**Kick-off: 30 L crop-spraying drone**

Our dealers sell to spraying contractors who work small, wet or steep fields where a tractor can't go. They ask for a battery-powered multirotor spraying drone that one person can drive to the field, set up and keep flying all day. We plan 400 a year.

**What it must do**
- Carry 30 L (30 kg) of spray. Weigh no more than 37 kg ready to fly with the tank empty.
- Spray at least 7 L/min over a swath of 8 m.
- Hold its height over the crop and stop for obstacles by itself.
- Hover full on no more than 8.8 kW. Peak lift is to be twice the take-off weight.
- Come down under control if one drive stops.
- Spray one full load and fly two minutes more, with a quarter of the charge left.

**What it must fit**
- The dealers' 51.8 V, 28 Ah packs: 110 x 176 x 276 mm plus a 38 mm handle on top, 9.5 kg, lead at the top.
- A pick-up bed with other gear: 1,400 x 1,000 x 850 mm high in transport, standing on its own feet.

**Use**
- One person makes it ready in five minutes and changes the pack in one, both without tools.
- It is filled from either side.
- It stands full on a 20° slope and takes a level 3 g landing.
- It works at 0 to 40 °C in dust, spray drift and fertiliser.

**Cost**
Aim for a factory cost of 4,000 US dollars without the pack.

**Means**
We assemble here and have machining, sheet metal, tube work, printing and composites in house. Regular suppliers cast, forge, extrude, mould plastics and rubber, form sheet, and make circuit boards.

The designer's answer:

**Lift, and the drive that stops**

Take-off weight is 37 + 30 = 67 kg. Four rotors would be cheapest, but when one stops the craft falls. With six I can shut down the opposite one, and the four left share 67 / 4 = 16.8 kg each. Neighbours turn opposite ways, so those four still balance in yaw. Eight rotors would do it more easily, but two more drives work against the cost aim. Six it is.

Each rotor hovers at 67 / 6 = 11.2 kg. A 36 inch propeller does that at about 2,800 rpm and 4.2 N·m. Shaft power is 6 x 4.2 x 293 rad/s = 7.4 kW, or about 8.8 kW from the pack (170 A). At 4,200 rpm thrust rises by 1.5², to 25 kg. Six rotors then lift 150 kg, 2.2 times the weight. A 100 rpm/V outrunner drives the propeller directly, so there is no gearbox to buy or seal. It is rated at 4 N·m and 10 at peak, so a full tank overloads it slightly until the first few litres are gone.

**2.8 metres into a pick-up bed**

The discs are 914 mm across and the closest rotors stand 978 mm apart, which leaves 64 mm between tips. Open, the craft is 2.8 m long, so the arms must go somewhere. Arms that come off would mean unplugging power leads and hoses in a field. I fold them.

Hanging them all down is the simplest idea. The arms sit 574 mm above the floor, though, and a rear side arm reaches 612 mm to its rotor. Only the nose and tail arms can hang: at 476 mm to the rotor, the tail arm's lamp lens ends about 27 mm above the floor. Swung level instead, one to each side, they would make the craft about 1,090 mm wide. The four side arms therefore swing level, front ones aft and rear ones forward. The front stubs are 71 mm longer than the rear ones, so that the folded arms lie side by side.

At full thrust a rear fold sees 245 N x 0.612 m = 150 N·m. A hinge pin shouldn't carry that, so a sleeve slides 33 mm over the joint and screws onto the fork by hand. Its plain bore takes the bending. At the thread relief its section modulus is 4,020 mm³, and 154 N·m gives 38 MPa. The arm is carbon tube, 40 x 37 mm. At the socket's mouth, 245 N x 526 mm on 1,680 mm³ is 77 MPa. Hinge forks and sockets are 7075, turned and milled.

Disc springs and friction washers brake each fold; whether that holds a folded side arm on a rough track is still to be worked out. A released end arm still drops, and a polyurethane buffer catches it. That can crush fingers between sleeve and buffer, so before the design is released each end fold must get a catch that holds the raised arm while its sleeve is screwed on or off, with its release on top, clear of that gap.

The blades stay on. Each pivots on its hub post and folds back along the arm. At 4,200 rpm a blade pulls an estimated 3.4 kN. Its eye has (25.8 - 14) x 16 = 189 mm², or 187 after draft, so it sees 18 MPa on average and about 46 at the bore. Moist fibre-filled nylon breaks at 105, less at the weld line and in fatigue, so the blades must pass an overspeed and endurance run. A strap ties the tops of the two posts, so neither post is a cantilever.

**Thirty kilos that vanish in four minutes**

The liquid leaves and the pack doesn't. Pack above tank would balance best, but a 462 mm tank, the 276 mm pack and its handle make 776 mm, leaving 74 mm of the 850 for everything underneath. I put them in line: tank centre 76 mm ahead of the middle, pack 159 mm behind it. From these two alone the balance point moves from 11 mm ahead when full, (30 x 76 - 9.5 x 159) / 67, to 41 mm behind when empty. With rotors nearly a metre out, that is a small trim.

Two rails run past tank and pack, joined by three cross members. At each end two 2 mm decks, 40 mm apart, clamp the square arm stubs between them. At full thrust each rail carries 245 x (946 + 2 x 500) / 2 = 238 N·m at mid-length. The 20 x 40 mm section has 4,620 mm³: 52 MPa plain, and just under 80 at the tank's screw holes. Its 9 mm flanges take threads directly, and the hollow carries the power leads.

The tank hangs by its shoulders on the rails. At 400 a year a blow mould would never pay, so it is rotationally moulded in HDPE. It holds about 33 L to the filler lip, and a cap on each shoulder lets it be filled from either side.

The pack drops into an upright padded cradle, where a spring bolt catches its foot.

**Spray**

Ten 110-02 tips pass 0.79 L/min each at 3 bar, so 7.9 L/min. Two 5 L/min diaphragm pumps under the front deck feed them. The nozzles hang in pairs on moulded forks under every motor except the nose one. The 8 mm hoses run along these five arms and loop past their folds. Two bought radars on the front leg brace look ahead and down.

**Standing on a slope**

Legs straight down from the rails would tip at about atan(165 / 600) = 15°, taking the centre of gravity at no more than 600 mm. Splayed 16°, the skids stand 628 mm apart. A 3 g landing puts 493 N on each leg. Its lever up to the cross brace is 54 mm, so 27 N·m on 614 mm³ is 44 MPa. Carbon legs would save weight, but the cost aim decides for sawn aluminium tube.

**How it is made**

Six pods an aircraft make 2,400 housings and as many clamps a year, enough for die-casting, with 1.5° of draft on the housing's outer walls. Blades, at 4,800 a year, and nozzle forks are injection-moulded. The 800 canopies are vacuum-formed. Rails, stubs, legs and braces are sawn and jig-drilled, and decks are laser-cut, so the frame needs no large tool. Motor bases, bells and shafts are turned. Tubes, stators, speed controllers, pumps, sensors and connectors are bought.

**Wiring**

The pack's plug bears 300 A, and 600 A for 10 s, against 170 A in hover and about 570 A for seconds. It is also the main isolator. AWG4 pairs run through the right rail to a power board at each end. AWG10 pairs go on inside the arm tubes and through the hinge tongues.

**Assembly and service**

The frame is screwed up first, with boards, pumps and stubs, then the legs. Motors are built on the bench: upper bearing onto the shaft, that into the base, then the lower bearing pressed on both rings at once, so no press force crosses the balls. Complete arms slide into their stubs: nose and tail first, then the tank goes in, then the four side arms. The arm hoses and canopies follow. Four screws from below release a whole motor, once its three leads are unsoldered from the speed controller.

**Check against the memo**

- 30 L: met, about 33 L to the lip.
- 37 kg: missed. My piece-by-piece estimate is 39.5 kg with wires and hoses, still to be weighed. Before release the 2.5 kg must come out of the aluminium in frame, joints, pods, motors and landing gear, and the stresses in every part made thinner be worked out again.
- 8.8 kW: met only at 67 kg. At 69.5 kg it is 8.8 x (69.5 / 67)^1.5 = 9.3 kW, so missed until the weight comes out, and then to be measured, as nothing is left over.
- Twice the weight in lift: 150 / 69.5 = 2.2 by calculation; whether the pack holds its voltage at 570 A is to be tested.
- One drive stopped: not met yet, and to be tested. The thrust is enough on paper, but the four rotors left can't steer yaw apart from pitch and roll. Before release the flight controller must be shown, on a tether, to bring a full craft down level while it turns freely; if it can't, one that can must take its place.
- Charge: met by calculation. Spraying takes 120 A x 3.8 min = 7.6 Ah and two more minutes at most 6, of 28.
- 7 L/min: not shown yet. The tips pass 7.9 at 3 bar, but the pumps' curve and the hose losses have to be worked out. Swath of 8 m, height and obstacles: to be tested.
- Transport size: met, about 1,255 x 890 x 770 mm.
- Five minutes, and one for the pack: no tools needed; times to be tested.
- Dealers' pack: its size fits the cradle, with 1 mm of play sideways. The dealers must say whether its foot has the 6 mm deep pocket our bolt needs.
- Filling from either side: met, by a cap on each shoulder.
- Slope of 20°: met, about 24° lengthways and 27° across. 3 g landing: the leg tubes hold by calculation, at 44 MPa against a yield of about 275; the moulded joints and the rest of the gear are to be tested.
- Weather and chemicals: mostly anodised, painted or plastic parts and varnished boards; to be tested from 0 to 40 °C. The brass nipples, hose connectors and meter barbs can crack in ammonia fertiliser and must become stainless steel.
- 4,000 dollars: not costed; it must be priced before release. Direct drive, folding by hand, sawn tube and the rotational mould serve it.
- 400 a year: the processes suit it; our machining hours are still to be added up.

Some weak spots stay open. The motors run over their rating at the start of each load, so they must be rated for 4.4 N·m, or 4.2 once the weight is out. No clip holds the hanging arms: a dropped tail arm may swing 4 to 7° past its rest, of 8.4° free; each needs one. There is no stop button on the craft; the handset disarms it. A switch on the craft that blocks arming must be added.

The model doesn't have the changes required before release yet: its end folds still lack the catches, its aluminium parts still carry the excess 2.5 kg, its nipples, hose connectors and meter barbs are still brass, its motors are still rated at 4 N·m, and it has no clips for the hanging arms, no switch that blocks arming and no replacement flight controller should one be needed.

design.py (build123d, millimetres) builds the pieces and their assembly, and ends with product, the parts list, where each made piece names the folder of its shop programs. Its other words: bodies: what moves as one, the first standing still; joins: how the copies of a body hold; joints: a tree, each at 0 in the pose drawn; stops: copies that meet at the end of a range; order: each copy with the way it comes from, and how far; show: about six seconds of the product at work; carries: the load of its use; yearly: how many are made in a year; spec: the ratings, loads, sizes and flows of such a product; drives: what moves each axis; tools: tool points with their payload; balances: it walks, flies, swims or balances; harnesses: wires and cables with their ends, holds and runs, cut to length. Part 1 of 4:

FILE: design.py
"""Six-rotor crop sprayer with a 30 L tank, folded for transport. The nose points to -x."""

import functools
import math
from collections import defaultdict

from build123d import *


X, Y, Z = Vector(1, 0, 0), Vector(0, 1, 0), Vector(0, 0, 1)
BOTH = (-1, 1)
UP = (Align.CENTER, Align.CENTER, Align.MIN)
DOWN = (Align.CENTER, Align.CENTER, Align.MAX)
PITCH = {3: 0.5, 4: 0.7, 5: 0.8, 6: 1.0}  # ISO 261 coarse threads
CLEAR = {3: 3.4, 4: 4.5, 5: 5.5}  # ISO 273 medium clearance holes
BUTTON_HEAD = {3: (5.7, 1.65), 4: (7.6, 2.2), 5: (9.5, 2.75)}  # ISO 7380
CAP_HEAD = {3: 5.5, 4: 7, 5: 8.5}  # ISO 4762
WASHER = (10, 5.3, 1)  # ISO 7089, M5


def sin(angle):
    return math.sin(math.radians(angle))


def cos(angle):
    return math.cos(math.radians(angle))


def tan(angle):
    return math.tan(math.radians(angle))


def grid(xs, ys):
    return [(x, y) for x in xs for y in ys]


def pair(size, middle=0):
    return (middle - size, middle + size)


# Centre frame. Sizes of the two ends are given for the tail; the nose is the same, turned half round.
AXIS_Z = 574
RAIL_W, RAIL_H, RAIL_WEB, RAIL_FLANGE = 20, 40, 2, 9  # thick flanges take the threads
RAIL_Y, RAIL_END = 155, 351  # the rails run up to the side stubs
RAIL_IN, RAIL_OUT = pair(RAIL_W / 2, RAIL_Y)
RAIL_BOTTOM, RAIL_TOP = pair(RAIL_H / 2, AXIS_Z)
FLANGE_Z = 14
RAIL_SLOT_X, RAIL_SLOT = 281, (54, 20)  # cable way
CROSS_X = (-243, 90, 228)
SHEET, BEND_R, BEND_K = 2, 2, 0.38
DECK_LOW, DECK_TOP = RAIL_BOTTOM - SHEET, RAIL_TOP + SHEET
DECK_EDGE = [(345, RAIL_OUT), (356, 171), (395, 164), (433, 110)]
DECK_RAIL_X, DECK_CROSS_Y = (264, 290, 316, 342), 45
WEB_X, WEB_Y, WEB_SIZE, WEB_SCREW_Y, WEB_HOLE_Y, WEB_HOLE = 389, 60.5, (8, 80), 33, 14, 24  # shear webs from the end stub to the side stubs
MOUNT_SIZE, END_MOUNT_X, SIDE_MOUNT_X, FEED_MOUNT_Y = (10, 12, 14), 370, -8, 116  # tie mounts for the heavy leads
DECK_WINDOW_X, DECK_WINDOW = 343, (58, 192)  # reach to the sockets
KEY_HOLE = 7  # over each screw of the power boards
POST_X, POST_Y, POST_SIZE, POST_SCREW_X = 430, 92, (20, 10), 426
GROMMET_HOLE = 18
NOSE_GROMMETS = [(408, 58), (330, -128)]  # through both front decks
PUMP_GROMMETS = [(362, -34), (362, 34)]

# Arm stubs and folding joints. A joint's x runs out along the stub from the pin, its y toward the fold.
STUB, STUB_WALL, STUB_R, STUB_SWEEP = 40, 2, 3, 10
STUB_ROOT = (365, 105)
STUB_LENGTH = {"Front": 205, "Rear": 134, "End": 56}
STUB_BOLTS, STUB_SPACER = grid((13, 52), pair(12.5)), (10, 5.3, STUB - 2 * STUB_WALL)  # from the root; each bolt clamps through a spacer
END_PIN_X = 470
PIN_OFFSET, PIN_D, PIN_LENGTH, PIN_PRESS, PIN_PLAY, PUNCH_HOLE = 13, 8, 32, 0.02, 0.1, 5  # ISO 2338 dowel pin
BARREL_D, LOCK_THREAD, LOCK_PITCH = 48, 52, 2
COLLAR_BACK, COLLAR_FACE, LUG_END, LUG_BEVEL, LEAD_IN = -32, -18, 10.5, 3, 0.5
PLUG_END, PLUG_SQUARE, PLUG_D, FORK_BORE = -84, 35.8, 49, 24
PLUG_ROWS, END_ROWS, PLUG_SCREW_Y = (-50, -78), (-43, -71), 13.5  # the fork fits with its pin upright or level
TONGUE, TONGUE_SLOT, TONGUE_WALL_Y, TONGUE_SLOT_END, TONGUE_RELIEF = 20, 12, -20.5, 16, 4
PIN_BOSS, PIN_BOSS_BEVEL = 6, 3.5  # the tongue is solid round the pin
# A disc spring sunk in each flat of the tongue presses a friction washer on the lug, and a tab keys the washer to the tongue.
# That brakes the fold: a folded arm stays put, and an end arm that is let go is slowed before it meets its buffer
THRUST_WASHER, DISC_SPRING, DISC_FITTED, FORK_GAP = (16, 8.4, 1.5), (16, 8.2, 0.9), 1, 20.2  # DIN 2093 A16, 1.25 free
RECESS_D, RECESS_Z = DISC_SPRING[0] + 0.3, FORK_GAP / 2 - THRUST_WASHER[2] - DISC_FITTED
TAB_W, TAB_END, TAB_R, TAB_PLAY = 10, -13.5, 1, 0.1
FLANGE_FACE, FLANGE_BACK, SOCKET_D, SOCKET_END, TUBE_START = 12, 24, 44, 86, 28
RING_X, RING_GROOVE, RING_BORE, RING_CORD = 19.5, 2.4, 45, 1.8  # O-ring against creeping
PARK_RING, PARK_GROOVE = (42.5, 1), 1.4  # a second one grips the parked sleeve's lip
CONE = (BARREL_D - SOCKET_D) / 2  # the lip seats on a cone, which takes up the play before the pin is loaded
SLEEVE_LENGTH, SLEEVE_LIP, SLEEVE_D, SLEEVE_RIB_D, SLEEVE_RIBS = 58, 4, 56, 59, 12
SLEEVE_THREAD, SLEEVE_RELIEF, SLEEVE_PLAY, SLEEVE_PARK = 13, 4, 0.1, 15
SLEEVE_TRAVEL = SLEEVE_PARK + SLEEVE_LENGTH - SLEEVE_LIP - FLANGE_BACK
CROSS_SCREW_X = SLEEVE_PARK + SLEEVE_LENGTH + BUTTON_HEAD[4][0] / 2
PARK_RING_X = SLEEVE_PARK + SLEEVE_LENGTH - SLEEVE_LIP / 2
TUBE_D, TUBE_BORE, BOND_GAP = 40, 37, 0.1
REACH = {"Front": 540, "Rear": 612, "End": 476}  # pin to rotor
FRONT_FOLD, REAR_FOLD, NOSE_FOLD, TAIL_FOLD = 96.5, 103.5, 85, 92
SEAT_X, SEAT_D, SEAT_H, SEAT_SCREW_X, AERIAL_X = -95, 28, 20, -112, -98
BUFFER_Z, BUFFER_D, BUFFER_LENGTH = 507, 16, {"Nose": 42.8, "Tail": 37}  # polyurethane of 92 Shore A: they catch a dropped end arm, and the hanging arms rest on them
STOP_X, STOP_W, STOP_DROP, STOP_FOOT, STOP_FOOT_T, STOP_T = 414.4, 44, 55, 50, 8, 6  # a tee that bears 100 N on the motor at 140 MPa
CAMERA_Z, CAMERA_SCREW_Y = 529, 14

# Motor pod: x out along the arm from the rotor, z up from the tube's axis.
POD_IN, POD_OUT, POD_W, POD_BOTTOM, POD_TOP, POD_WALL = -88, 42, 60, 20.5, 44, 2.5
CLAMP_IN, CLAMP_D, CLAMP_GAP, PAD_DEPTH = -50, 46, 0.5, 36
EAR_X, EAR_Y, EAR_D, EAR_DEPTH = 26, 25.5, 9, 15
EAR_HEEL, EAR_SLOPE = 21.5, 25  # from beside the screw's head, each ear runs out into the shell
POD_BOSSES = grid(pair(EAR_X), pair(EAR_Y))
MOTOR_SCREWS, MOTOR_BOSS_D = grid(pair(11), pair(28)), 9.6  # from below, so that the motor comes off whole
SIDE_SCREW_X, SIDE_SCREW_DIP = (-13, 36), 12
TUBE_END, LEAD_SLOT_X, LEAD_SLOT = 30, 0, (28, 18)  # between the clamp screws, so that both pairs bear on closed tube
COVER_X, COVER_SIZE, COVER_SCREWS = -71, (32, 42, 15), grid([-82], pair(24.5))
PHASE_X, PHASE_HOLE = -32, 18
ESC_X, ESC_SIZE = -23, (106, 39, 10)
LENS_IN, LENS_OUT, LENS_D, LENS_WALL, LAMP_X, LAMP_D, BOARD = 31, 58, 44, 2, 44.4, 35, 1.6
LENS_RIBS = 12
LAMP_PADS_Y, DIE_DRAFT, CORE_DRAFT = -8, 1.5, 0.6

# Motor
BASE_Z, BASE_D, BASE_T = POD_TOP + SHEET, 100, 4.5
BASE_VENTS, BASE_VENT_D = grid((-18, 0, 18), pair(37)), 12
TOWER_D, TOWER_FOOT_D, TOWER_TOP = 36, 42, 74
BEARING_BORE, BEARING_D, BEARING_W, BEARING_SEAT = 12, 28, 8, 27.99  # bearing 6001 in an M7 seat
BEARING_Z = (50, TOWER_TOP - BEARING_W)
STATOR_D, STATOR_Z, STATOR_H, STATOR_TEETH, MAGNETS = 96, 57, 20, 36, 40
BELL_D, YOKE_BORE, YOKE_Z, BELL_Z, BELL_TOP, BELL_LID = 104, 101, 52, 80, 86, 1.5
BELL_WEB, BELL_HUB_D, BELL_SLOTS, BELL_SLOT_W = (81, 83), 44, 12, 16
BELL_VENTS, BELL_VENT_D, BELL_VENT_R = 6, 20, 35
PILOT_D, PILOT_PLAY, PILOT_TOP, SHAFT_WASHER = 16, 0.03, 90.5, (15, 5.3, 1.2)  # the bell's spigot centres lid and propeller; washer to ISO 7093
SHAFT_Z, SHAFT_TOP, SHAFT_SEAT, SHAFT_PRESS, CLIP_D, CLIP_T = 46.8, PILOT_TOP, BEARING_BORE, 0.03, 11.5, 1  # the bell is pressed on flush with the shaft's end; groove to DIN 471

# Folding propeller, 36 inch
HUB_Z, HUB_T, HUB_W, HUB_PAD = BELL_TOP + BELL_LID, 7.5, 22, (37, 22)
HUB_SCREWS = grid(pair(13.5), pair(8))
# A blade pulls 3.4 kN at 4,200 rpm: 18 MPa in the 187 mm2 of its eye, about 46 at the bore and 20 in hover; moist nylon breaks at 105
PIVOT_Y, PIVOT_D, PIVOT_PLAY, ROOT_T, ROOT_D, ROOT_DRAFT = 37, 14, 0.2, 16, 25.8, 1
ROOT_CORE, ROOT_CORE_ANGLE, ROOT_WEB = 2, 42, 3  # the unloaded side of the eye is cored where the blade joins it, against voids
# Two ribs, in place of a solid shank, carry the blade's bending into the sides of the eye: distance from the pivot, offset, rise, width, height
ROOT_RIBS = [(0, 9.2, 0, 4, ROOT_T), (7, 9.6, 0, 3.8, ROOT_T), (55, 16, 4, 3, 1)]
SPIGOT_D, SPIGOT_H, SPIGOT_PLAY, SPIGOT_LEAD, POST_FILLET = 10, 2, 0.05, 0.3, 0.5  # each post is spigoted into the strap, so it is held at both ends
# The strap seats on the posts. An O-ring under the lower washer, squeezed 20%, brakes the blade with 0.5 N m: three times
# its weight's moment, and little enough for the spin to pull it straight within a degree
ROOT_RING, RING_GAP, PIVOT_WASHER = (14.5, 2.5), 2, (22, 14.2, 1)
BLADE_Z = HUB_Z + HUB_T + RING_GAP + PIVOT_WASHER[2] + ROOT_T / 2
STRAP_Z, STRAP_T, STRAP_RIB = BLADE_Z + ROOT_T / 2 + PIVOT_WASHER[2], 3, (14, 1.5)
BLADE_TOE, BLADE_EDGE = 2.3, 1.0
# distance from the pivot, leading edge, trailing edge, pitch angle, thickness
BLADE_ROWS = [(3, 12, -12, 0, 5.9), (28, 17, -19, 7, 5.9), (55, 21, -26, 14, 5.8), (90, 27, -35, 17, 4.8), (130, 29, -39, 16, 4.5), (180, 28, -35, 14, 4.2),
              (240, 25, -29, 12, 3.8), (300, 22, -24, 10, 3.2), (360, 17, -19, 9, 2.6), (395, 12, -16, 8, 2.2), (420, 5, -13, 8, 1.8)]
HOLDER_T, HOLDER_W, HOLDER_TOP, HOLDER_LOW, HOLDER_WINDOW, HOLDER_MOUTH = 15, 122, 127, -46, (102, 26), 34
HOLDER_AT = {"Front": 375, "Rear": 355, "End": 305}  # from the rotor
HOLDER_ARC = AXIS_Z - HOLDER_W / 2 - 1

# Nozzle forks: z up from the face under the pod
FORK_X, STEM_W, FORK_T, FORK_WALL = -13, 26, 18, 3
FORK_FLANGE, FORK_SCREWS = (72, 30, 6), grid(pair(28), pair(10))
BRANCH_H, BOSS_D, BOSS_H = 28, 17.5, 34
# the two nozzles from the stem, the knee, the top of the bosses, and where the stem stands under the pod
FORK_SHAPES = {"Side": ((-193, 90), -192, -214, Pos(FORK_X, 0, 0)), "Tail": ((-100, 100), -148, -182, Pos(-56, 0, 0) * Rot(0, 0, 90))}
NIPPLE_THREAD, NIPPLE_PITCH, NIPPLE_COLLAR, NIPPLE_GRIP, NIPPLE_BORE = 10, 1, (13, 10), 9, 4.2
NIPPLE_TOP, CONNECTOR_THREAD = 22, (5, 5)  # the connector seals on the nipple inside the boss, so no liquid wets the fork
PUSH_IN_D, PUSH_IN_H, PUSH_IN_SOCKET, PUSH_IN_PLAY = 10, 17, (6, 15), 0.5  # round push-in connector for 6 mm hose, ISO 14743, tightened through its bore
SPLITTER_Z, SPLITTER_HOLE, SPLITTER_PORT = -100, -12, 8

# Landing gear: a leg's z runs up its axis from the skid
LEG_X, SKID_Y, SKID_Z, LEG_SPLAY = 187, 314, 16, 16
LEG_D, SKID_D, BRACE_D, TIE_D, GEAR_WALL, GEAR_PLAY = 25, 20, 20, 16, 1.5, 0.2
SKID_LENGTH, FOOT_LENGTH, FOOT_END = 624, 34, 6
LEG_SPAN = (RAIL_BOTTOM - SKID_Z) / cos(LEG_SPLAY)
LEG_START, LEG_SHORT = 13, 10
LEG_SOCKET_W, LEG_SOCKET_D, LEG_PLATE, LEG_BOSS, LEG_BOLTS, LEG_SCREW_X = 34, 32, 8, (-14, -50), (-22, -40), 10
TEE_WALL, TEE_HEIGHT, TEE_SCREW = 3, 54, 38
BRACE_Z, BRACE_START, BRACE_SOCKET, BRACE_SCREW, BRACE_COLLAR, SHELL_GAP = 205, 20, 48, 36, 36, 0.8
BRACE_Y = SKID_Y - (BRACE_Z - SKID_Z) * tan(LEG_SPLAY)
TIE_Y, TIE_OVER = 196, 12
TIE_PLUG, SADDLE = 20, 3  # solid plugs and saddle washers keep the bolts from crushing the braces
RADAR_Y, RADAR_BOLT_Y, RADAR_SIZE, RADAR_SCREWS = 128, 42, (64, 64, 18), grid(pair(22), pair(22))
RADAR_PLATE_W, RADAR_BACK, RADAR_FRONT, RADAR_RISE, RADAR_Z = 100, 36, 78, 72, 38
SHEET_SCREW, SHEET_PILOT, SHEET_CLEAR = 2.9, 2.3, 3.2

# Tank: x from its middle
TANK_X, TANK_WALL, TANK_R = -76, 3, 10
TANK_BOTTOM, TANK_SHOULDER, TANK_TOP, TANK_SLOPE = 272, 672, 734, 38
BODY_L, BODY_W, BODY_CORNER = 148, 136, 22  # half sizes
HEAD_L, HEAD_W, HEAD_CORNER, BROW_L, BROW_W = 163, 167, 45, 177, 58
TOP_GROOVES, SIDE_GROOVE_W, SIDE_PANELS = ((-128, 34), (0, 34), (128, 34)), 40, grid(pair(76), (395, 500))
CHANNEL_Z, CHANNEL = 400, (168, 350, 16)  # in the front wall; the ports stand in it and pass the cross member when the tank is lifted
NECK_Y, NECK_HOLE, NECK_FOOT, NECK_D, NECK_PITCH, NECK_H, NECK_THREAD = 127, 72, 82, 100, 3, 33, 14
NECK_Z = TANK_SHOULDER + (HEAD_W - NECK_Y) * tan(TANK_SLOPE)
CAP_D, CAP_H, CAP_TOP, CAP_RIBS, GASKET_T, VENT_D, VENTS = 107, 19, 3, 16, 2, 4, ((-11, -13), (13, -29))
GASKET, CAP_RELIEF = (NECK_D + 0.6, NECK_D - 12), (NECK_D + 0.4, 5)
# The shoulders carry the tank. Four screws, fast in the rails, float in rubber bushes and keep it from lifting; the play takes 1% of its width
TANK_LUG_X, TANK_LUG_Z, TANK_LUG_D, LUG_DENT, TANK_PLAY = (-78, 98), AXIS_Z - FLANGE_Z, 18, (34, 34, 4), 1.5
BUSH_D, BUSH_H, BUSH_FLANGE = 10, 8, (16, 2.5)
PORT_Z, PORT_Y, PORT_HOLE, PORT_D, PORT_H, PORT_THREAD, PORT_PITCH = 306, (0, 42), 24, 34, 8, 16, 1.5  # outlet and empty switch; a third port drains the floor
OUTLET_H, OUTLET_THREAD, OUTLET_RELIEF, OUTLET_GASKET, OUTLET_SEAT = 14, 30, (2.5, 5.5), (26, 18, 2), 1.7  # a fly nut clamps the filter on its gasket at any angle
PORT_DEPTH, DIP_D, DIP_BORE, DIP_ANGLE, DIP_LENGTH = PORT_H + TANK_WALL, 9, 7.4, 20, 72  # the dip tube draws the tank down to 0.7 L
OUTLET_DEPTH, PORT_X = OUTLET_SEAT + OUTLET_H + TANK_WALL, CHANNEL[2] - BODY_L

# Canopy: corners of the skirt as x, y, radius; roof rows as x, crown, crease y and z, z half way out, z at the edge
CANOPY_Z, CANOPY_WALL, CANOPY_DRAFT, CANOPY_R = 549, 2, 3, 5
CANOPY_SIDE, CANOPY_NOSE = 171.4, 446.9
CANOPY_PLAN = [(257, 62, 12), (242, 80, 12), (242, 122, 12), (214, 150, 8), (214, CANOPY_SIDE, 8), (282, CANOPY_SIDE, 55), (346, 243, 24),
               (CANOPY_NOSE, 112, 20), (CANOPY_NOSE, 72, 12), (CANOPY_NOSE + 3.5, 62, 12)]
ROOF_EDGE = 250
ROOF_ROWS = [(205, 680, 100, 669, 634, 610), (255, 677, 98, 666, 636, 612), (305, 671, 94, 661, 632, 611), (355, 662, 88, 653, 628, 609), (405, 648, 80, 642, 620, 601), (455, 629, 70, 626, 612, 593)]
RAIL_NOTCH_X, BACK_NOTCH, NOTCH_Z, NOTCH_R = 236, (266, 160), 598, 5
ARM_NOTCHES = [((-221, -166), 598, 356), ((-32, 32), 606, 430), ((166, 221), 598, 356)]  # sides, top, and how far back
CANOPY_SCREW_X, CANOPY_SCREW_Z, CANOPY_PAD, CANOPY_PAD_RING = 255, 566, 4, (12, 4)
SEAL_W, SEAL_T, SEAL_END = 6, 3, 126  # foam under the back wall keeps spills off the deck

# Battery and cradle
BATTERY_X, BATTERY_SIZE, BATTERY_Z = 159, (110, 176, 276), 378
BATTERY_PAD, BATTERY_PAD_X, BATTERY_PAD_Z = (16, 120, 4), 44, 11  # two under the pack and two on each cross member
TRAY_Z = BATTERY_Z - BATTERY_PAD[2]
CRADLE_Y, CRADLE_ANGLE, CRADLE_BOTTOM, CRADLE_SCREW_Z, CRADLE_HOLE = 88.5, 20, TRAY_Z - 20, TRAY_Z - 13, 12
TRAY_DROP, TRAY_LIP, TRAY_LIP_W, TRAY_WINDOW, TRAY_PLAY = 20, 20, 120, (70, 120), 1
POCKET_Z, POCKET, POCKET_DEPTH = 16, (28, 11), 6  # a spring bolt drops into the pocket in the pack's foot
LATCH_Z, LATCH_BOLT, LATCH_BITE, LATCH_TRAVEL, LATCH_SCREW_Y, LATCH_FLANGE, LATCH_LENGTH = BATTERY_Z + 14.8, (18, 8), 5, 7, 19, 2.5, 20
INLET_X, INLET_SIZE, INLET_DEPTH, INLET_SCREW_X, INLET_FLANGE = 133, (40, 22), 22, 29, 4
INLET_Y, INLET_SLOT, INLET_TAIL = RAIL_OUT + INLET_SIZE[1] / 2, (58, 21, 10), (12, 20)  # its potted leads are fed through this slot in the rail

# Pumps and plumbing under the front deck, in the sizes of the tail end
PUMP_X, PUMP_Y, PUMP_PAD, PUMP_AXIS, PUMP_PORT = 290, 86, 3, 29, 38
PUMP_SCREWS, PUMP_FOOT, PAD_R = grid((26, 48), pair(22)), (40, 58), 4
PUSH_STEM, REDUCER_OUT = (12, 18), 15  # both ports of a pump are 12 mm push-in sockets
PUMP_Z = DECK_LOW - PUMP_PAD - PUMP_AXIS
PLUMB_X, PLUMB_W, PLUMB_T, PLUMB_DROP, PLUMB_FOOT, PLUMB_SCREWS = 282.5, 44, 4, 205, 33, grid([260], pair(14))
METER_Z, METER_HALF, METER_SCREW_Y, CROSS_Z, FITTING_ARM, FITTING_HOLE, REAR_CROSS_X = 444, 36, 13, 366, 21, 10, 335

# Electronics, in the sizes of the tail end
POWER_X, POWER_SIZE, POWER_T, STANDOFF = 285, (54, 190), 2, 8
POWER_SCREWS = grid((-21, 0), pair(42))
MOTOR_SOCKETS = [(0, 16), (57, 73), (-57, -73)]  # supply and throttle
PUMP_SOCKETS, SIGNAL_SOCKET, MODULE_SOCKET, FEED_PADS, FEED_PITCH, FEED_HOLE = (35, -35), -17.5, 85, (-6, 82), 17, 5.5
TERMINAL_SIZE, LUG_T = (2 * FEED_PITCH, 14, 9), 1.5
HUB_AT, HUB_SIZE, HUB_HOLES = (286, -122), (60, 38), grid(pair(25), pair(14))
HUB_SOCKETS = {"J1": (13, 12), "J2": (-11, 12), "J3": (-11, 0), "J4": (-11, -12), "J5": (-23, 0)}
CONTROLLER_X, CONTROLLER_SIZE, DAMPER = 289, (44, 72, 18), (16, 36, 4)
RECEIVER_X, RECEIVER_SIZE = 406, (40, 48, 14)
MODULE_AT, MODULE_SIZE = (300, 122), (50, 32, 14)
MAST_AT, MAST_D, MAST_H = (292, 68), 10, 50  # as high over the power board as the canopy allows


# Sketches and holes that several pieces use

def outline(points, plane=Plane.XY, radius=0):
    """A closed polygon; a point's third number is the radius of that corner."""
    corners, ends = [Vector(p[0], p[1]) for p in points], []
    with BuildSketch() as sketch:
        with BuildLine():
            for k, corner in enumerate(corners):
                back, ahead = (corners[k - 1] - corner).normalized(), (corners[(k + 1) % len(corners)] - corner).normalized()
                r = points[k][2] if len(points[k]) > 2 else radius
                cut = r / tan(back.get_angle(ahead) / 2)
                ends.append((corner + back * cut, corner + ahead * cut))
                if r:
                    TangentArc(*ends[-1], tangent=-back)
            for k in range(len(ends)):
                Line(ends[k - 1][1], ends[k][0])
        make_face()
    face = sketch.sketch.face()
    return plane * (face if face.normal_at().Z > 0 else -face)


def about_z(profile):
    """Half a section from points (radius, z)."""
    return outline(profile, Plane.XZ)


def about_x(profile):
    """Half a section from points (radius, x)."""
    return outline([(p[1], p[0], *p[2:]) for p in profile])


def pad(length, width, radius, at=(0, 0, 0), plane=Plane.XY):
    """A rectangle with round corners; with a radius of half its width, a slot."""
    with BuildSketch() as sketch:
        if 2 * radius == min(length, width):
            SlotOverall(max(length, width), 2 * radius, rotation=0 if length > width else 90)
        else:
            RectangleRounded(length, width, radius)
    return plane.location * Pos(*at) * sketch.sketch.face()


def mirrored(half):
    return half + [(p[0], -p[1], *p[2:]) for p in half[::-1]]


def rod(start, way, d, length):
    return Solid.make_cylinder(d / 2, length, Plane(start, z_dir=way))


def taper_pin(start, way, d, length, draft):
    return Solid.make_cone(d / 2, d / 2 - length * tan(draft), length, Plane(start, z_dir=way))


def turned(outside, inside=()):
    """A round piece about z from its outer profile, rising, and its bore, falling."""
    with BuildPart() as part:
        revolve(about_z([*outside, *(inside or [(0, outside[-1][1]), (0, outside[0][1])])]))
    return part.part


def hole(at, along, d, depth, **more):
    return {"at": Vector(at), "along": Vector(along), "d": d, "depth": depth, **more}


def tapped(at, along, size, length, depth=None, pitch=None):
    lead = pitch or PITCH[size]
    return hole(at, along, size - lead, depth or length + 3 * lead, tap=size, tap_depth=length, pitch=lead)


def drilled(holes):
    """What drills, reamers and taps take away."""
    tools = []
    for h in holes:
        r, deep = h.get("ream", h["d"]) / 2, h["depth"]
        mouth = [(h["tap"] / 2, 0), (h["tap"] / 2, h["tap_depth"]), (r, h["tap_depth"])] if "tap" in h else [(r, 0)]
        section = Face(Wire.make_polygon([(u, 0, v) for u, v in [(0, 0), *mouth, (r, deep), (0, deep + r * tan(31))]]))
        tools.append(Plane(h["at"], z_dir=h["along"]) * Solid.revolve(section, 360, Axis.Z))
    return tools


def thread(male, d, pitch, start, end):
    return {"male": male, "d": d, "pitch": pitch, "from": Vector(start), "to": Vector(end)}


def threads_of(holes):
    return [thread(False, h["tap"], h["pitch"], h["at"], h["at"] + h["along"] * h["tap_depth"]) for h in holes if "tap" in h]


def point(place, *at):
    return (place * Pos(*at)).position


def heading(place, way):
    return point(place, *way) - place.position


def facing(at, way):
    """A place whose z points along way."""
    return Plane(at, z_dir=way).location


# Canopy

def canopy_plan(z, wall):
    """The skirt's outline at height z, wall inside the outer face."""
    corners = mirrored(CANOPY_PLAN)
    inset, spots, points = wall + (z - CANOPY_Z) * tan(CANOPY_DRAFT), [Vector(p[:2]) for p in corners], []
    for k, corner in enumerate(corners):
        before, after = (spots[k] - spots[k - 1]).normalized(), (spots[(k + 1) % len(spots)] - spots[k]).normalized()
        moved = spots[k] + (before + after).cross(Z) * (inset / (1 + before.dot(after)))
        points.append((moved.X, moved.Y, corner[2] + math.copysign(wall, before.cross(after).Z)))
    return outline(points, Plane.XY.offset(z))


def roof_section(row, wall):
    """A cambered middle panel between two soft creases, and a hollow flank on each side."""
    x, crown, crease_y, crease_z, flank_z, edge_z = row
    drop, floor, sag = wall * 1.06, CANOPY_Z - 40, (crease_z + edge_z) / 2 - flank_z
    half = [(crease_y * u, crown - (crown - crease_z) * u * u) for u in (0.4, 0.75, 0.92)]
    half += [(crease_y + (ROOF_EDGE - crease_y) * u, crease_z + (edge_z - crease_z) * u - 4 * sag * u * (1 - u)) for u in (0.05, 0.16, 0.4, 0.7, 1)]
    points = [(y, z - drop) for y, z in [*((-y, z) for y, z in half[::-1]), (0, crown), *half]]
    with BuildSketch(Plane.YZ.offset(x)) as sketch:
        with BuildLine():
            Spline(*points)
            Polyline(points[0], (-ROOF_EDGE, floor), (ROOF_EDGE, floor), points[-1])
        make_face()
    return sketch.sketch.face()


@functools.cache
def canopy_body(wall, bottom):
    with BuildPart() as body:
        loft([canopy_plan(bottom, wall), canopy_plan(ROOF_ROWS[0][1] + 5, wall)], ruled=True)
        loft([roof_section(row, wall) for row in ROOF_ROWS], mode=Mode.INTERSECT)
        roof = [e for f in body.faces() if f.normal_at().Z > 0.5 for e in f.edges()]
        fillet([e for e in roof if sum(e.is_same(other) for other in roof) == 1], CANOPY_R - wall)
    return body.part


def side_stub_place(side):
    """At the root of a side stub, x along it and y toward the fold."""
    way = Vector(sin(STUB_SWEEP), side * cos(STUB_SWEEP))
    return Plane((STUB_ROOT[0], side * STUB_ROOT[1], AXIS_Z), x_dir=way, z_dir=side * Z).location


def skirt(size, z):
    return size - (z - CANOPY_Z) * tan(CANOPY_DRAFT)


CANOPY_HOLES = [h for s in BOTH for h in (hole((CANOPY_NOSE + 1, s * POST_Y, CANOPY_SCREW_Z), -X, 4, 6), hole((CANOPY_SCREW_X, s * (CANOPY_SIDE + 1), AXIS_Z - FLANGE_Z), -s * Y, 4, 6))]


def make_canopy():
    with BuildPart() as canopy:
        add(canopy_body(0, CANOPY_Z))
        add(canopy_body(CANOPY_WALL, CANOPY_Z - 10), mode=Mode.SUBTRACT)
        for x, y in (BACK_NOTCH, (RAIL_NOTCH_X, ROOF_EDGE)):
            extrude(pad(2 * y, 2 * (NOTCH_Z - CANOPY_Z), 10, (0, CANOPY_Z, 0), Plane.YZ), x, mode=Mode.SUBTRACT)
        for (left, right), top, x in ARM_NOTCHES:
            extrude(pad(right - left, 2 * (top - CANOPY_Z), NOTCH_R, ((left + right) / 2, CANOPY_Z, x), Plane.YZ), 100, mode=Mode.SUBTRACT)
        add(drilled(CANOPY_HOLES), mode=Mode.SUBTRACT)
    return canopy.part


SEAL_LINE = [p[:2] for p in CANOPY_PLAN[:2]] + [(CANOPY_PLAN[2][0], SEAL_END)]
SEAL_OUTLINE = [(x, y, 2) for x, y in mirrored(SEAL_LINE + [(x + SEAL_W, min(y + 2, SEAL_END)) for x, y in SEAL_LINE[::-1]])]


def make_canopy_seal():
    with BuildPart() as part:
        extrude(outline(SEAL_OUTLINE), SEAL_T)
    return part.part


# Tank

def rounded_block(facets, wall):
    """A block with round edges inside facets (point, outward normal), which are mirrored in x and y."""
    with BuildPart() as block:
        with Locations((0, 0, AXIS_Z)):
            Box(900, 900, 900)
        for at, normal in facets:
            for sx, sy in grid(BOTH if normal[0] else [1], BOTH if normal[1] else [1]):
                plane = Plane((sx * at[0], sy * at[1], at[2]), z_dir=(sx * normal[0], sy * normal[1], normal[2]))
                split(bisect_by=plane.offset(-TANK_R), keep=Keep.BOTTOM)
        offset(amount=TANK_R - wall, kind=Kind.ARC)
    return block.part


def dent(plane, length, width, depth, wall):
    """A shallow panel with sloping edges, sunk into the face that lies in plane."""
    grow = 2 * wall * tan(17)
    floor = pad(length - 3 * depth + grow, width - 3 * depth + grow, 5, (0, 0, -depth - wall), plane)
    mouth = pad(length + 3 + grow, width + 3 + grow, 5 + 1.5 * (depth + 1), (0, 0, 1 - wall), plane)
    return [floor, mouth]


@functools.cache
def tank_body(wall):
    body = [((BODY_L, 0, 0), (1, 0, 0)), ((0, BODY_W, 0), (0, 1, 0)), ((BODY_L - BODY_CORNER, BODY_W, 0), (1, 1, 0)), ((0, 0, TANK_BOTTOM), (0, 0, -1)),
            ((BODY_L - 12, 0, TANK_BOTTOM), (1, 0, -1)), ((0, BODY_W - 12, TANK_BOTTOM), (0, 1, -1)), ((0, 0, RAIL_TOP + 50), (0, 0, 1))]
    head = [((HEAD_L, 0, 0), (1, 0, 0)), ((0, HEAD_W, 0), (0, 1, 0)), ((HEAD_L - HEAD_CORNER, HEAD_W, 0), (1, 1, 0)), ((0, 0, RAIL_TOP), (0, 0, -1)), ((0, 0, TANK_TOP), (0, 0, 1)),
            ((0, HEAD_W, TANK_SHOULDER), (0, sin(TANK_SLOPE), cos(TANK_SLOPE))), ((BODY_L - 8, 0, RAIL_TOP), (1, 0, -1)), ((HEAD_L - 10, 0, TANK_TOP), (1, 0, 1))]
    brow = [((BROW_L, 0, 0), (1, 0, 0)), ((0, BROW_W + 26, 0), (0, 1, 0)), ((BROW_L, BROW_W, 0), (1, 1, 0)), ((0, 0, TANK_TOP - 14), (0, 0, 1)), ((0, 0, RAIL_TOP + 15), (0, 0, -1)),
            ((BROW_L, 0, RAIL_TOP + 46), (1, 0, -1)), ((BROW_L, 0, TANK_TOP - 33), (1, 0, 1))]
    throat = [((BODY_L - 2, 0, 0), (1, 0, 0)), ((0, BODY_W, RAIL_TOP - 5), (0, 1, -1)), ((BODY_L - BODY_CORNER, BODY_W, RAIL_TOP - 5), (1, 1, -1.4)),
              *(((0, 0, RAIL_TOP + 20 * s), (0, 0, s)) for s in BOTH)]
    with BuildPart() as tank:
        for facets in (body, throat, head, brow):
            add(rounded_block(facets, wall))
        for x, width in TOP_GROOVES:
            loft(dent(Plane((x, 0, TANK_TOP)), width, 250 if x else 150, 4, wall), mode=Mode.SUBTRACT)
        for s in BOTH:
            loft(dent(Plane((0, s * BODY_W, 430), x_dir=X, z_dir=s * Y), SIDE_GROOVE_W, 270, 5, wall), mode=Mode.SUBTRACT)
            for x, z in SIDE_PANELS:
                loft(dent(Plane((x, s * BODY_W, z), x_dir=X, z_dir=s * Y), 62, 66, 3, wall), mode=Mode.SUBTRACT)
            for x in TANK_LUG_X:
                loft(dent(Plane((x, s * BODY_W, TANK_LUG_Z), x_dir=X, z_dir=s * Y), *LUG_DENT, wall), mode=Mode.SUBTRACT)
        loft(dent(Plane((-BODY_L, 0, CHANNEL_Z), x_dir=Y, z_dir=-X), *CHANNEL, wall), mode=Mode.SUBTRACT)
        loft(dent(Plane((PORT_X, 0, TANK_BOTTOM + TANK_R), x_dir=Y, z_dir=-X - Z).offset(CHANNEL[2]), CHANNEL[0] - 4, 100, CHANNEL[2], wall), mode=Mode.SUBTRACT)  # its bevel at the floor
    return tank.part


def neck_place(side):
    return Pos(0, side * NECK_Y, NECK_Z) * Rot(-side * TANK_SLOPE, 0, 0)


TANK_HOLES = [*(hole((PORT_X - 1, y, PORT_Z), X, PORT_HOLE, 7) for y in PORT_Y), hole((0, 0, TANK_BOTTOM - 1), Z, PORT_HOLE, 7),
              *(hole(point(neck, 0, 0, 1), heading(neck, -Z), NECK_HOLE, 6) for neck in map(neck_place, BOTH))]


def make_tank():
    with BuildPart() as tank:
        add(tank_body(0))
        add(tank_body(TANK_WALL), mode=Mode.SUBTRACT)
        add(drilled(TANK_HOLES), mode=Mode.SUBTRACT)
    return tank.part


# Blades: x from the pivot to the tip; hand 1 turns anticlockwise seen from above

def blade_skins(row, hand):
    """Points (y, z) of the lower and the upper face."""
    _, lead, trail, angle, thick = row
    shares = ((0, 0), (0.08, 0.55), (0.3, 1), (0.65, 0.68), (1, 0))
    camber = 0.002 * angle * (lead - trail)
    return [[(hand * (y := lead + (trail - lead) * u), y * tan(angle) + camber * full + s * (BLADE_EDGE + (thick - BLADE_EDGE) * full) / 2) for u, full in shares] for s in BOTH]


def blade_section(row, hand):
    x, skins = row[0], blade_skins(row, hand)
    with BuildSketch(Plane.YZ.offset(x)) as sketch:
        with BuildLine():
            for skin in skins:
                Spline(*skin)
            for end in (0, -1):
                Line(skins[0][end], skins[1][end])
        make_face()
    return sketch.sketch.face()


def rib_section(row, side, hand):
    x, offset_y, rise, width, height = row
    lean = height / 2 * tan(ROOT_DRAFT)
    flank = [(width / 2 - lean, -height / 2), (width / 2, 0), (width / 2 - lean, height / 2)]
    return outline([(side * hand * offset_y + s * y, side * rise + s * z) for s in BOTH for y, z in flank], Plane.YZ.offset(x))


def blade(hand):
    with BuildPart() as part:
        loft([blade_section(row, hand) for row in BLADE_ROWS])
        edge = ROOT_D / 2 - ROOT_T / 2 * tan(ROOT_DRAFT)
        revolve(about_z([(0, -ROOT_T / 2), (edge, -ROOT_T / 2), (ROOT_D / 2, 0), (edge, ROOT_T / 2), (0, ROOT_T / 2)]))
        for side in BOTH:
            loft([rib_section(row, side, hand) for row in ROOT_RIBS], ruled=True)
        Cylinder(PIVOT_D / 2, ROOT_T, mode=Mode.SUBTRACT)
        for s in BOTH:
            with BuildSketch(Plane(Z * (s * ROOT_T / 2), x_dir=X, z_dir=-s * Z)):
                with BuildLine(mode=Mode.PRIVATE):
                    middle = CenterArc((0, 0), (ROOT_D + PIVOT_D) / 4, -ROOT_CORE_ANGLE, 2 * ROOT_CORE_ANGLE)
                SlotArc(middle, ROOT_CORE)
            extrude(amount=(ROOT_T - ROOT_WEB) / 2, taper=ROOT_DRAFT, mode=Mode.SUBTRACT)
    return part.part


def make_blade_ccw():
    return blade(1)


def make_blade_cw():
    return blade(-1)


# Nozzle forks

def bar_section(plane, width, thick=FORK_T, corner=4):
    """A bar with bevelled corners whose narrow sides are drafted from the middle."""
    a, b, lean = width / 2, thick / 2, 0.25
    return outline([(a, 0), (a - lean, b - corner), (a - corner, b), (corner - a, b), (lean - a, b - corner), (-a, 0), (lean - a, corner - b), (corner - a, -b), (a - corner, -b), (a - lean, corner - b)], plane)


def branch_z(kind, share):
    _, knee, top, _ = FORK_SHAPES[kind]
    return knee + (top - BOSS_H / 2 - knee) * share


def flange_place(kind):
    return FORK_SHAPES[kind][3].inverse() * Pos(FORK_X, 0, 0)


@functools.cache
def fork_cores(kind):
    """What the upper and the lower slide leave hollow: the stem from both ends, and a channel under each branch"""
    spread, knee, top, _ = FORK_SHAPES[kind]
    meet, length, width = SPLITTER_Z + 5, STEM_W - 2 * FORK_WALL, FORK_T - 2 * FORK_WALL
    with BuildPart() as upper:
        extrude(pad(length + 1, width + 1, 3), meet, taper=CORE_DRAFT)
    with BuildPart() as lower:
        extrude(pad(length + 2.4, width + 2.4, 4, (0, 0, knee - 70)), meet - knee + 70, taper=CORE_DRAFT)
        for end in spread:
            near, far = math.copysign(STEM_W / 2 + 1, end), end - math.copysign(BOSS_D / 2 - 1.5, end)
            sections = []
            for drop in (FORK_WALL, 90):
                grow, half = math.copysign(drop * tan(1), end), width / 2 - 1.4 + drop * tan(1)
                ends = [(x, branch_z(kind, x / end) + BRANCH_H / 2 - drop) for x in (near - grow, far + grow)]
                sections.append(Face(Wire.make_polygon([(x, s * half, z) for s in BOTH for x, z in ends[::s]])))
            loft(sections, ruled=True)
            add(taper_pin((end, 0, top - BOSS_H), Z, NIPPLE_THREAD - NIPPLE_PITCH - 0.1, BOSS_H, CORE_DRAFT))
    return upper.part, lower.part


def flange_section(kind, y):
    """The flange thins from the parting toward its edges."""
    lean, width = abs(y) * tan(CORE_DRAFT), FORK_FLANGE[kind == "Tail"]
    return outline([(s * (width / 2 - lean), z) for s in BOTH for z in (0, lean - FORK_FLANGE[2])[::s]], Plane.XZ.offset(-y))


def fork_holes(kind):
    spread, _, top, _ = FORK_SHAPES[kind]
    return [*(tapped((x, 0, top - BOSS_H), Z, NIPPLE_THREAD, NIPPLE_TOP, BOSS_H + 1, NIPPLE_PITCH) for x in spread),
            *(hole((x, 0, top), -Z, PUSH_IN_D + PUSH_IN_PLAY, BOSS_H - NIPPLE_TOP + PUSH_IN_PLAY) for x in spread),
            *(hole(point(flange_place(kind), x, y, 0), -Z, CLEAR[3], FORK_FLANGE[2] + 1) for x, y in FORK_SCREWS),
            hole((0, FORK_T / 2, SPLITTER_Z + SPLITTER_HOLE), -Y, SHEET_PILOT, 6)]


def fork_blank(kind):
    spread, knee, top, _ = FORK_SHAPES[kind]
    near, far = pair(FORK_FLANGE[kind == "Side"] / 2, flange_place(kind).position.Y)
    with BuildPart() as fork:
        extrude(bar_section(Plane.XY, STEM_W), knee - BRANCH_H / 2 - 2)
        extrude(bar_section(Plane.XY, STEM_W + 3, FORK_T + 2), -36)
        loft([flange_section(kind, y) for y in (near, 0, max(far, FORK_T / 2 + 2))], ruled=True)
        for end in spread:
            loft([bar_section(Plane((share * end, 0, branch_z(kind, share)), x_dir=Z, z_dir=X), BRANCH_H, FORK_T - 2 - 2 * share, 2) for share in (0, 1)], ruled=True)
            add(Pos(end, 0, top) * turned([(BOSS_D / 2, -BOSS_H), (BOSS_D / 2, -1.5), (BOSS_D / 2 - 2.5, 0)]))
        add(fork_cores(kind), mode=Mode.SUBTRACT)
    return fork.part


def nozzle_fork(kind):
    with BuildPart() as fork:
        add(fork_blank(kind))
        add(drilled(fork_holes(kind)), mode=Mode.SUBTRACT)
    return fork.part


def make_side_fork():
    return nozzle_fork("Side")


def make_tail_fork():
    return nozzle_fork("Tail")


# Frame

def rail_section(plane):
    with BuildSketch(plane) as section:
        Rectangle(RAIL_W, RAIL_H)
        Rectangle(RAIL_W - 2 * RAIL_WEB, RAIL_H - 2 * RAIL_FLANGE, mode=Mode.SUBTRACT)
    return section.sketch


def rail_holes(side):
    face, inward, rows = side * RAIL_W / 2, -side * Y, pair(FLANGE_Z)
    return [*(tapped((e * x, 0, s * RAIL_H / 2), -s * Z, 5, RAIL_FLANGE + 2, RAIL_FLANGE + 3) for e in BOTH for x in DECK_RAIL_X for s in BOTH),
            *(tapped((x, face, z), inward, 4, 10) for e in BOTH for x, z in grid(pair(LEG_SCREW_X, e * LEG_X), rows)),
            *(tapped((x, face, z), inward, 3, 8) for x, z in grid(pair(INLET_SCREW_X, INLET_X), rows) if side > 0),
            *(tapped((x, face, -FLANGE_Z), inward, 3, 8) for x in pair(CANOPY_SCREW_X)),
            *(hole((x, face, z), inward, CLEAR[4], RAIL_W + 1) for x, z in grid(CROSS_X, rows)),
            *(h for x in TANK_LUG_X for h in (hole((TANK_X + x, face, -FLANGE_Z), inward, CLEAR[4], RAIL_W / 2), tapped((TANK_X + x, -face, -FLANGE_Z), -inward, 4, RAIL_W / 2 + 2)))]


def rail(side):
    with BuildPart() as part:
        extrude(rail_section(Plane.YZ), RAIL_END, both=True)
        for x in pair(RAIL_SLOT_X):
            extrude(pad(*RAIL_SLOT, RAIL_SLOT[1] / 2, (x, 0, 0), Plane.XZ), RAIL_W, dir=-side * Y, mode=Mode.SUBTRACT)
        if side > 0:
            extrude(pad(*INLET_SLOT, (INLET_X, 0, 0), Plane.XZ), RAIL_W, dir=Y, mode=Mode.SUBTRACT)
        add(drilled(rail_holes(side)), mode=Mode.SUBTRACT)
    return part.part


def make_left_rail():
    return rail(-1)


def make_right_rail():
    return rail(1)


CROSS_HOLES = [*(tapped((0, s * RAIL_IN, z), -s * Y, 4, 12) for s in BOTH for z in pair(FLANGE_Z)),
               *(tapped((0, y, s * RAIL_H / 2), -s * Z, 4, RAIL_FLANGE + 2, RAIL_FLANGE + 3) for s in BOTH for y in pair(DECK_CROSS_Y)),
               *(tapped((-RAIL_W / 2, y, z), X, 4, 10) for y, z in grid(pair(CRADLE_Y + CRADLE_HOLE), pair(FLANGE_Z)))]


def make_cross_member():
    with BuildPart() as part:
        extrude(rail_section(Plane.XZ), RAIL_IN, both=True)
        add(drilled(CROSS_HOLES), mode=Mode.SUBTRACT)
    return part.part


def deck_screws(cross_x):
    return grid([cross_x], pair(DECK_CROSS_Y))


def tie_mounts(feed_side):
    """On a lower deck, x along the lead: for the arms on the sides 0, 1 and -1, and for the feed."""
    drop = Pos(0, 0, -RAIL_H / 2)
    sides = {s: drop * side_stub_place(s) * Pos(SIDE_MOUNT_X, 0, 0) * Rot(90 - 90 * s, 0, 0) for s in BOTH}
    return {0: Pos(END_MOUNT_X, 0, RAIL_BOTTOM), **sides, "feed": Pos(POWER_X + FEED_PADS[0], feed_side * FEED_MOUNT_Y, RAIL_BOTTOM) * Rot(0, 0, 90)}


def mount_spots(feed_side):
    return [tuple(place.position)[:2] for place in tie_mounts(feed_side).values()]


def terminal_spots(feed_side):
    return grid(pair(FEED_PITCH / 2, POWER_X + FEED_PADS[0]), [feed_side * FEED_PADS[1]])


RAIL_SCREWS = grid(DECK_RAIL_X, pair(RAIL_Y))
POST_SCREWS = grid([POST_SCREW_X], pair(POST_Y)) + [(WEB_X, s * y) for s in BOTH for y in pair(WEB_SCREW_Y, WEB_Y)]
STUB_BOLT_SPOTS = [tuple(point(side_stub_place(s), x, y, 0))[:2] for s in BOTH for x, y in STUB_BOLTS]
END_SCREWS = grid([END_PIN_X + x for x in END_ROWS], pair(PLUG_SCREW_Y))
PUMP_SPOTS = [(PUMP_X + x, s * PUMP_Y + y) for s in BOTH for x, y in PUMP_SCREWS]
POWER_SPOTS = [(POWER_X + x, y) for x, y in POWER_SCREWS]
HUB_SPOTS = [(HUB_AT[0] + x, HUB_AT[1] + y) for x, y in HUB_HOLES]
REAR_CROSS_SPOTS = [(REAR_CROSS_X + s * FITTING_HOLE, s * FITTING_HOLE) for s in BOTH]
STANDOFF_HOLE = 4.2


def deck(cross_x, more, window):
    with BuildPart() as part:
        with BuildSketch():
            add(outline(mirrored([(cross_x - RAIL_W / 2, RAIL_OUT), *DECK_EDGE]), radius=4))
            for d, spots in [(CLEAR[4], deck_screws(cross_x) + POST_SCREWS), (CLEAR[5], RAIL_SCREWS + END_SCREWS + STUB_BOLT_SPOTS), *more]:
                with Locations(*spots):
                    Circle(d / 2, mode=Mode.SUBTRACT)
            if window:
                add(pad(*DECK_WINDOW, 12, (DECK_WINDOW_X, 0, 0)), mode=Mode.SUBTRACT)
                with Locations(*POWER_SPOTS):
                    Circle(KEY_HOLE / 2, mode=Mode.SUBTRACT)
        extrude(amount=SHEET)
    return part.part


def make_front_upper_deck():
    return deck(-CROSS_X[0], [(GROMMET_HOLE, NOSE_GROMMETS), (STANDOFF_HOLE, HUB_SPOTS), (CLEAR[4], [MAST_AT]), (KEY_HOLE, terminal_spots(-1))], True)


def make_front_lower_deck():
    return deck(-CROSS_X[0], [(GROMMET_HOLE, NOSE_GROMMETS + PUMP_GROMMETS), (STANDOFF_HOLE, POWER_SPOTS), (CLEAR[4], PUMP_SPOTS + PLUMB_SCREWS + mount_spots(-1))], False)


def make_rear_upper_deck():
    return deck(CROSS_X[2], [(KEY_HOLE, terminal_spots(1))], True)


def make_rear_lower_deck():
    return deck(CROSS_X[2], [(STANDOFF_HOLE, POWER_SPOTS + REAR_CROSS_SPOTS), (CLEAR[4], mount_spots(1))], False)


POST_HOLES = [*(tapped((POST_SCREW_X - POST_X, 0, s * RAIL_H / 2), -s * Z, 4, 10) for s in BOTH), tapped((POST_SIZE[0] / 2, 0, CANOPY_SCREW_Z - AXIS_Z), -X, 3, 7.5)]


def make_deck_post():
    with BuildPart() as part:
        Box(*POST_SIZE, RAIL_H)
        add(drilled(POST_HOLES), mode=Mode.SUBTRACT)
    return part.part


WEB_HOLES = [*(tapped((0, y, s * RAIL_H / 2), -s * Z, 4, 8) for s in BOTH for y in pair(WEB_SCREW_Y)), *(hole((WEB_SIZE[0] / 2, y, 0), -X, WEB_HOLE, WEB_SIZE[0] + 1) for y in pair(WEB_HOLE_Y))]

def make_deck_web():
    with BuildPart() as part:
        Box(*WEB_SIZE, RAIL_H)
        add(drilled(WEB_HOLES), mode=Mode.SUBTRACT)
    return part.part


SEAT_SCREWS = grid([SEAT_SCREW_X], pair(PLUG_SCREW_Y))


def stub_bolts(kind):
    return [(COLLAR_BACK - STUB_LENGTH[kind] + x, y) for x, y in STUB_BOLTS]


def stub_holes(kind):
    patterns = {5: grid(END_ROWS, pair(PLUG_SCREW_Y))} if kind == "End" else {4: grid(PLUG_ROWS, pair(PLUG_SCREW_Y)), 5: stub_bolts(kind)}
    holes = [hole((x, y, s * STUB / 2), -s * Z, CLEAR[size], STUB_WALL + 1) for s in BOTH for size, spots in patterns.items() for x, y in spots]
    if kind == "Front":
        holes += [*(tapped((x, y, STUB / 2), -Z, 4, 4, 5) for x, y in SEAT_SCREWS), tapped((AERIAL_X, 0, -STUB / 2), Z, 6, 4, 5, 0.75)]
    return holes


def stub(kind):
    with BuildPart() as part:
        with BuildSketch(Plane.YZ.offset(COLLAR_BACK)):
            RectangleRounded(STUB, STUB, STUB_R)
            offset(amount=-STUB_WALL, mode=Mode.SUBTRACT)
        extrude(amount=-STUB_LENGTH[kind])
        add(drilled(stub_holes(kind)), mode=Mode.SUBTRACT)
    return part.part


def make_front_stub():
    return stub("Front")


def make_rear_stub():
    return stub("Rear")


def make_end_stub():
    return stub("End")


SEAT_HOLES = grid((PLUG_ROWS[1] - SEAT_X, SEAT_SCREW_X - SEAT_X), pair(PLUG_SCREW_Y))


def make_aerial_seat():
    """The empty seat of an optional satellite aerial."""
    with BuildPart() as part:
        extrude(pad(44, STUB - 4, 5), SHEET)
        revolve(about_z([(SEAT_D / 2 - 2.4, 0), (SEAT_D / 2, 0), (SEAT_D / 2 - 0.3, SEAT_H), (SEAT_D / 2 - 2.1, SEAT_H)]))
        with Locations(*SEAT_HOLES):
            Cylinder(CLEAR[4] / 2, SHEET, align=UP, mode=Mode.SUBTRACT)
    return part.part


def angle_section(foot, leg, plane=Plane.XZ, thick=SHEET):
    """Sheet bent on a radius of its thickness: the foot lies on z = 0 and runs to -x, the leg rises with its outer face on x = 0."""
    return outline([(-foot, 0), (0, 0, 2 * thick), (0, leg), (-thick, leg), (-thick, thick, thick), (-foot, thick)], plane)


def bracket(thick, foot, leg, width, foot_holes, leg_holes, taps):
    with BuildPart() as part:
        extrude(angle_section(foot, leg, thick=thick), width / 2, both=True)
        fillet(part.edges().filter_by(Axis.Z).group_by(Axis.X)[0] + part.edges().filter_by(Axis.X).group_by(Axis.Z)[-1], 4)
        add([rod((x, y, 0), Z, d, thick) for x, y, d in foot_holes] + [rod((0, y, z), -X, d, thick) for y, z, d in leg_holes] + drilled(taps), mode=Mode.SUBTRACT)
    return part.part


STOP_SECTION = [(x - STOP_T / 2, z) for z, x in mirrored([(0, STOP_FOOT / 2), (STOP_FOOT_T, STOP_FOOT / 2), (STOP_FOOT_T, STOP_T / 2 + 2), (STOP_FOOT_T + 2, STOP_T / 2), (STOP_DROP, STOP_T / 2)])]
STOP_HOLES = [*(hole((x - STOP_X, y, 0), Z, CLEAR[5], STOP_FOOT_T + 1) for x, y in END_SCREWS), hole((0, 0, DECK_LOW - BUFFER_Z), -X, CLEAR[4], STOP_T + 1),
              *(hole((0, y, DECK_LOW - CAMERA_Z), -X, CLEAR[3], STOP_T + 1) for y in pair(CAMERA_SCREW_Y))]
PLUMB_TAPS = [(y, z) for s in BOTH for y, z in ((s * FITTING_HOLE, PUMP_Z - FITTING_HOLE), (s * METER_SCREW_Y, METER_Z + s * METER_SCREW_Y), (s * FITTING_HOLE, CROSS_Z + s * FITTING_HOLE))]
PLUMB_BRACKET = (PLUMB_T, PLUMB_FOOT, PLUMB_DROP, PLUMB_W, [(x - PLUMB_X, y, CLEAR[4]) for x, y in PLUMB_SCREWS], [(0, z, 24) for z in (70, 148)],
                 [tapped((0, -y, DECK_LOW - z), -X, 3, PLUMB_T + 1.5) for y, z in PLUMB_TAPS])
RADAR_BRACKET = (SHEET, RADAR_FRONT + RADAR_BACK, RADAR_RISE, RADAR_PLATE_W, [*((-RADAR_FRONT, y, CLEAR[4]) for y in pair(RADAR_BOLT_Y)), *((x - RADAR_FRONT, y, CLEAR[3]) for x, y in RADAR_SCREWS)],
                 [(0, RADAR_Z, 30), *((y, RADAR_Z + z, CLEAR[3]) for y, z in RADAR_SCREWS)], [])


def make_stop_bracket():
    with BuildPart() as part:
        extrude(outline(STOP_SECTION, Plane.XZ), STOP_W / 2, both=True)
        add(drilled(STOP_HOLES), mode=Mode.SUBTRACT)
    return part.part


BUFFER_HOLES = [tapped((0, 0, 0), Z, 4, 12)]


def fold_buffer(length):
    with BuildPart() as part:
        add(turned([(BUFFER_D / 2 - 0.5, 0), (BUFFER_D / 2, 0.5), (BUFFER_D / 2, length)]))
        add(drilled(BUFFER_HOLES), mode=Mode.SUBTRACT)
    return part.part


def make_nose_buffer():
    return fold_buffer(BUFFER_LENGTH["Nose"])


def make_tail_buffer():
    return fold_buffer(BUFFER_LENGTH["Tail"])


def make_plumbing_bracket():
    return bracket(*PLUMB_BRACKET)


def make_radar_bracket():
    return bracket(*RADAR_BRACKET)


# Battery cradle

def cradle_post(side):
    with BuildPart() as part:
        corners = [(0, 0), (CRADLE_ANGLE, 0), (CRADLE_ANGLE, SHEET), (SHEET, SHEET), (SHEET, CRADLE_ANGLE), (0, CRADLE_ANGLE)]
        extrude(outline(corners, Plane.XY.offset(CRADLE_BOTTOM)), RAIL_TOP - CRADLE_BOTTOM)
        add(drilled(post_holes(side)), mode=Mode.SUBTRACT)
    return part.part


def post_holes(side):
    """The two hands of the post are the same angle, drilled in the other leg."""
    to_member, to_tray = (X, Y)[::side]
    return [*(hole(to_tray * CRADLE_HOLE + Z * z, to_member, CLEAR[4], SHEET + 1) for z in pair(FLANGE_Z, AXIS_Z)),
            hole(to_member * CRADLE_HOLE + Z * CRADLE_SCREW_Z, to_tray, CLEAR[4], SHEET + 1)]


def make_left_cradle_post():
    return cradle_post(-1)


def make_right_cradle_post():
    return cradle_post(1)


BAY = CROSS_X[2] - CROSS_X[1] - RAIL_W
TRAY_LENGTH = BATTERY_SIZE[0] + TRAY_PLAY + 2 * SHEET
TRAY_FLAT = TRAY_LENGTH - 2 * (BEND_R + SHEET)


def make_battery_tray():
    with BuildPart() as part:
        for s in BOTH:
            extrude(angle_section(CRADLE_Y, TRAY_DROP, Plane((0, s * CRADLE_Y, SHEET), x_dir=s * Y, z_dir=-s * X)), TRAY_FLAT / 2, both=True)
            extrude(angle_section(20, TRAY_LIP, Plane((s * TRAY_LENGTH / 2, 0, 0), x_dir=s * X, z_dir=-s * Y)), TRAY_LIP_W / 2, both=True)
        extrude(pad(*TRAY_WINDOW, 12), SHEET, mode=Mode.SUBTRACT)
        add([rod((x, -CRADLE_Y, CRADLE_SCREW_Z - TRAY_Z + SHEET), Y, CLEAR[4], 2 * CRADLE_Y) for x in pair(BAY / 2 - CRADLE_HOLE)], mode=Mode.SUBTRACT)
    return part.part


def make_latch_plate():
    """Origin on the bolt; y points up."""
    with BuildPart() as part:
        with BuildSketch():
            half = [*grid([BAY / 2 - SHEET - TRAY_PLAY], (CRADLE_BOTTOM - LATCH_Z, -8)), (LATCH_SCREW_Y + 9, 12)]
            add(outline(half + [(-x, y) for x, y in half[::-1]], radius=4))
            RectangleRounded(LATCH_BOLT[0] + 2, LATCH_BOLT[1] + 2, 1, mode=Mode.SUBTRACT)
            for d, spots in ((CLEAR[4], grid(pair(BAY / 2 - CRADLE_HOLE), [CRADLE_SCREW_Z - LATCH_Z])), (STANDOFF_HOLE, grid(pair(LATCH_SCREW_Y), [0]))):
                with Locations(*spots):
                    Circle(d / 2, mode=Mode.SUBTRACT)
        extrude(amount=SHEET)
    return part.part


# Landing gear

def gear_tube(d, start, end, way, holes):
    with BuildPart() as part:
        with BuildSketch(Plane(way * start, z_dir=way)):
            Circle(d / 2)
            Circle(d / 2 - GEAR_WALL, mode=Mode.SUBTRACT)
        extrude(amount=end - start)
        add(drilled(holes), mode=Mode.SUBTRACT)
    return part.part


LEG_END = LEG_START + round(LEG_SPAN - LEG_SHORT - LEG_START)
BRACE_END = round(BRACE_Y - BRACE_START - 0.5)
BRACE_ON_LEG = (BRACE_Z - SKID_Z) / cos(LEG_SPLAY)
LEG_HOLES = [*(hole((0, LEG_D / 2, LEG_SPAN + z), -Y, CLEAR[4], LEG_D + 1) for z in LEG_BOLTS), hole((0, -LEG_D / 2, TEE_SCREW), Y, SHEET_PILOT, 3),
             hole((LEG_D / 2, 0, BRACE_ON_LEG), -X, CLEAR[4], LEG_D + 1)]
SKID_HOLES = [hole((x, -SKID_D / 2, 0), Y, SHEET_PILOT, 3) for x in pair(LEG_X)]
TIE_HOLES = [hole((x, 0, TIE_D / 2), -Z, CLEAR[4], TIE_D + 1) for x in pair(LEG_X)]
BRACE_HOLES = [*(hole((BRACE_D / 2, y, 0), -X, CLEAR[4], BRACE_D + 1) for y in pair(BRACE_Y - BRACE_SCREW)),
               *(hole((0, y, BRACE_D / 2), -Z, CLEAR[4], BRACE_D + 1) for y in (TIE_Y, *pair(RADAR_BOLT_Y, RADAR_Y)))]


def make_leg():
    return gear_tube(LEG_D, LEG_START, LEG_END, Z, LEG_HOLES)


def make_skid():
    return gear_tube(SKID_D, -SKID_LENGTH / 2, SKID_LENGTH / 2, X, SKID_HOLES)


def make_cross_brace():
    return gear_tube(BRACE_D, -BRACE_END, BRACE_END, Y, BRACE_HOLES)
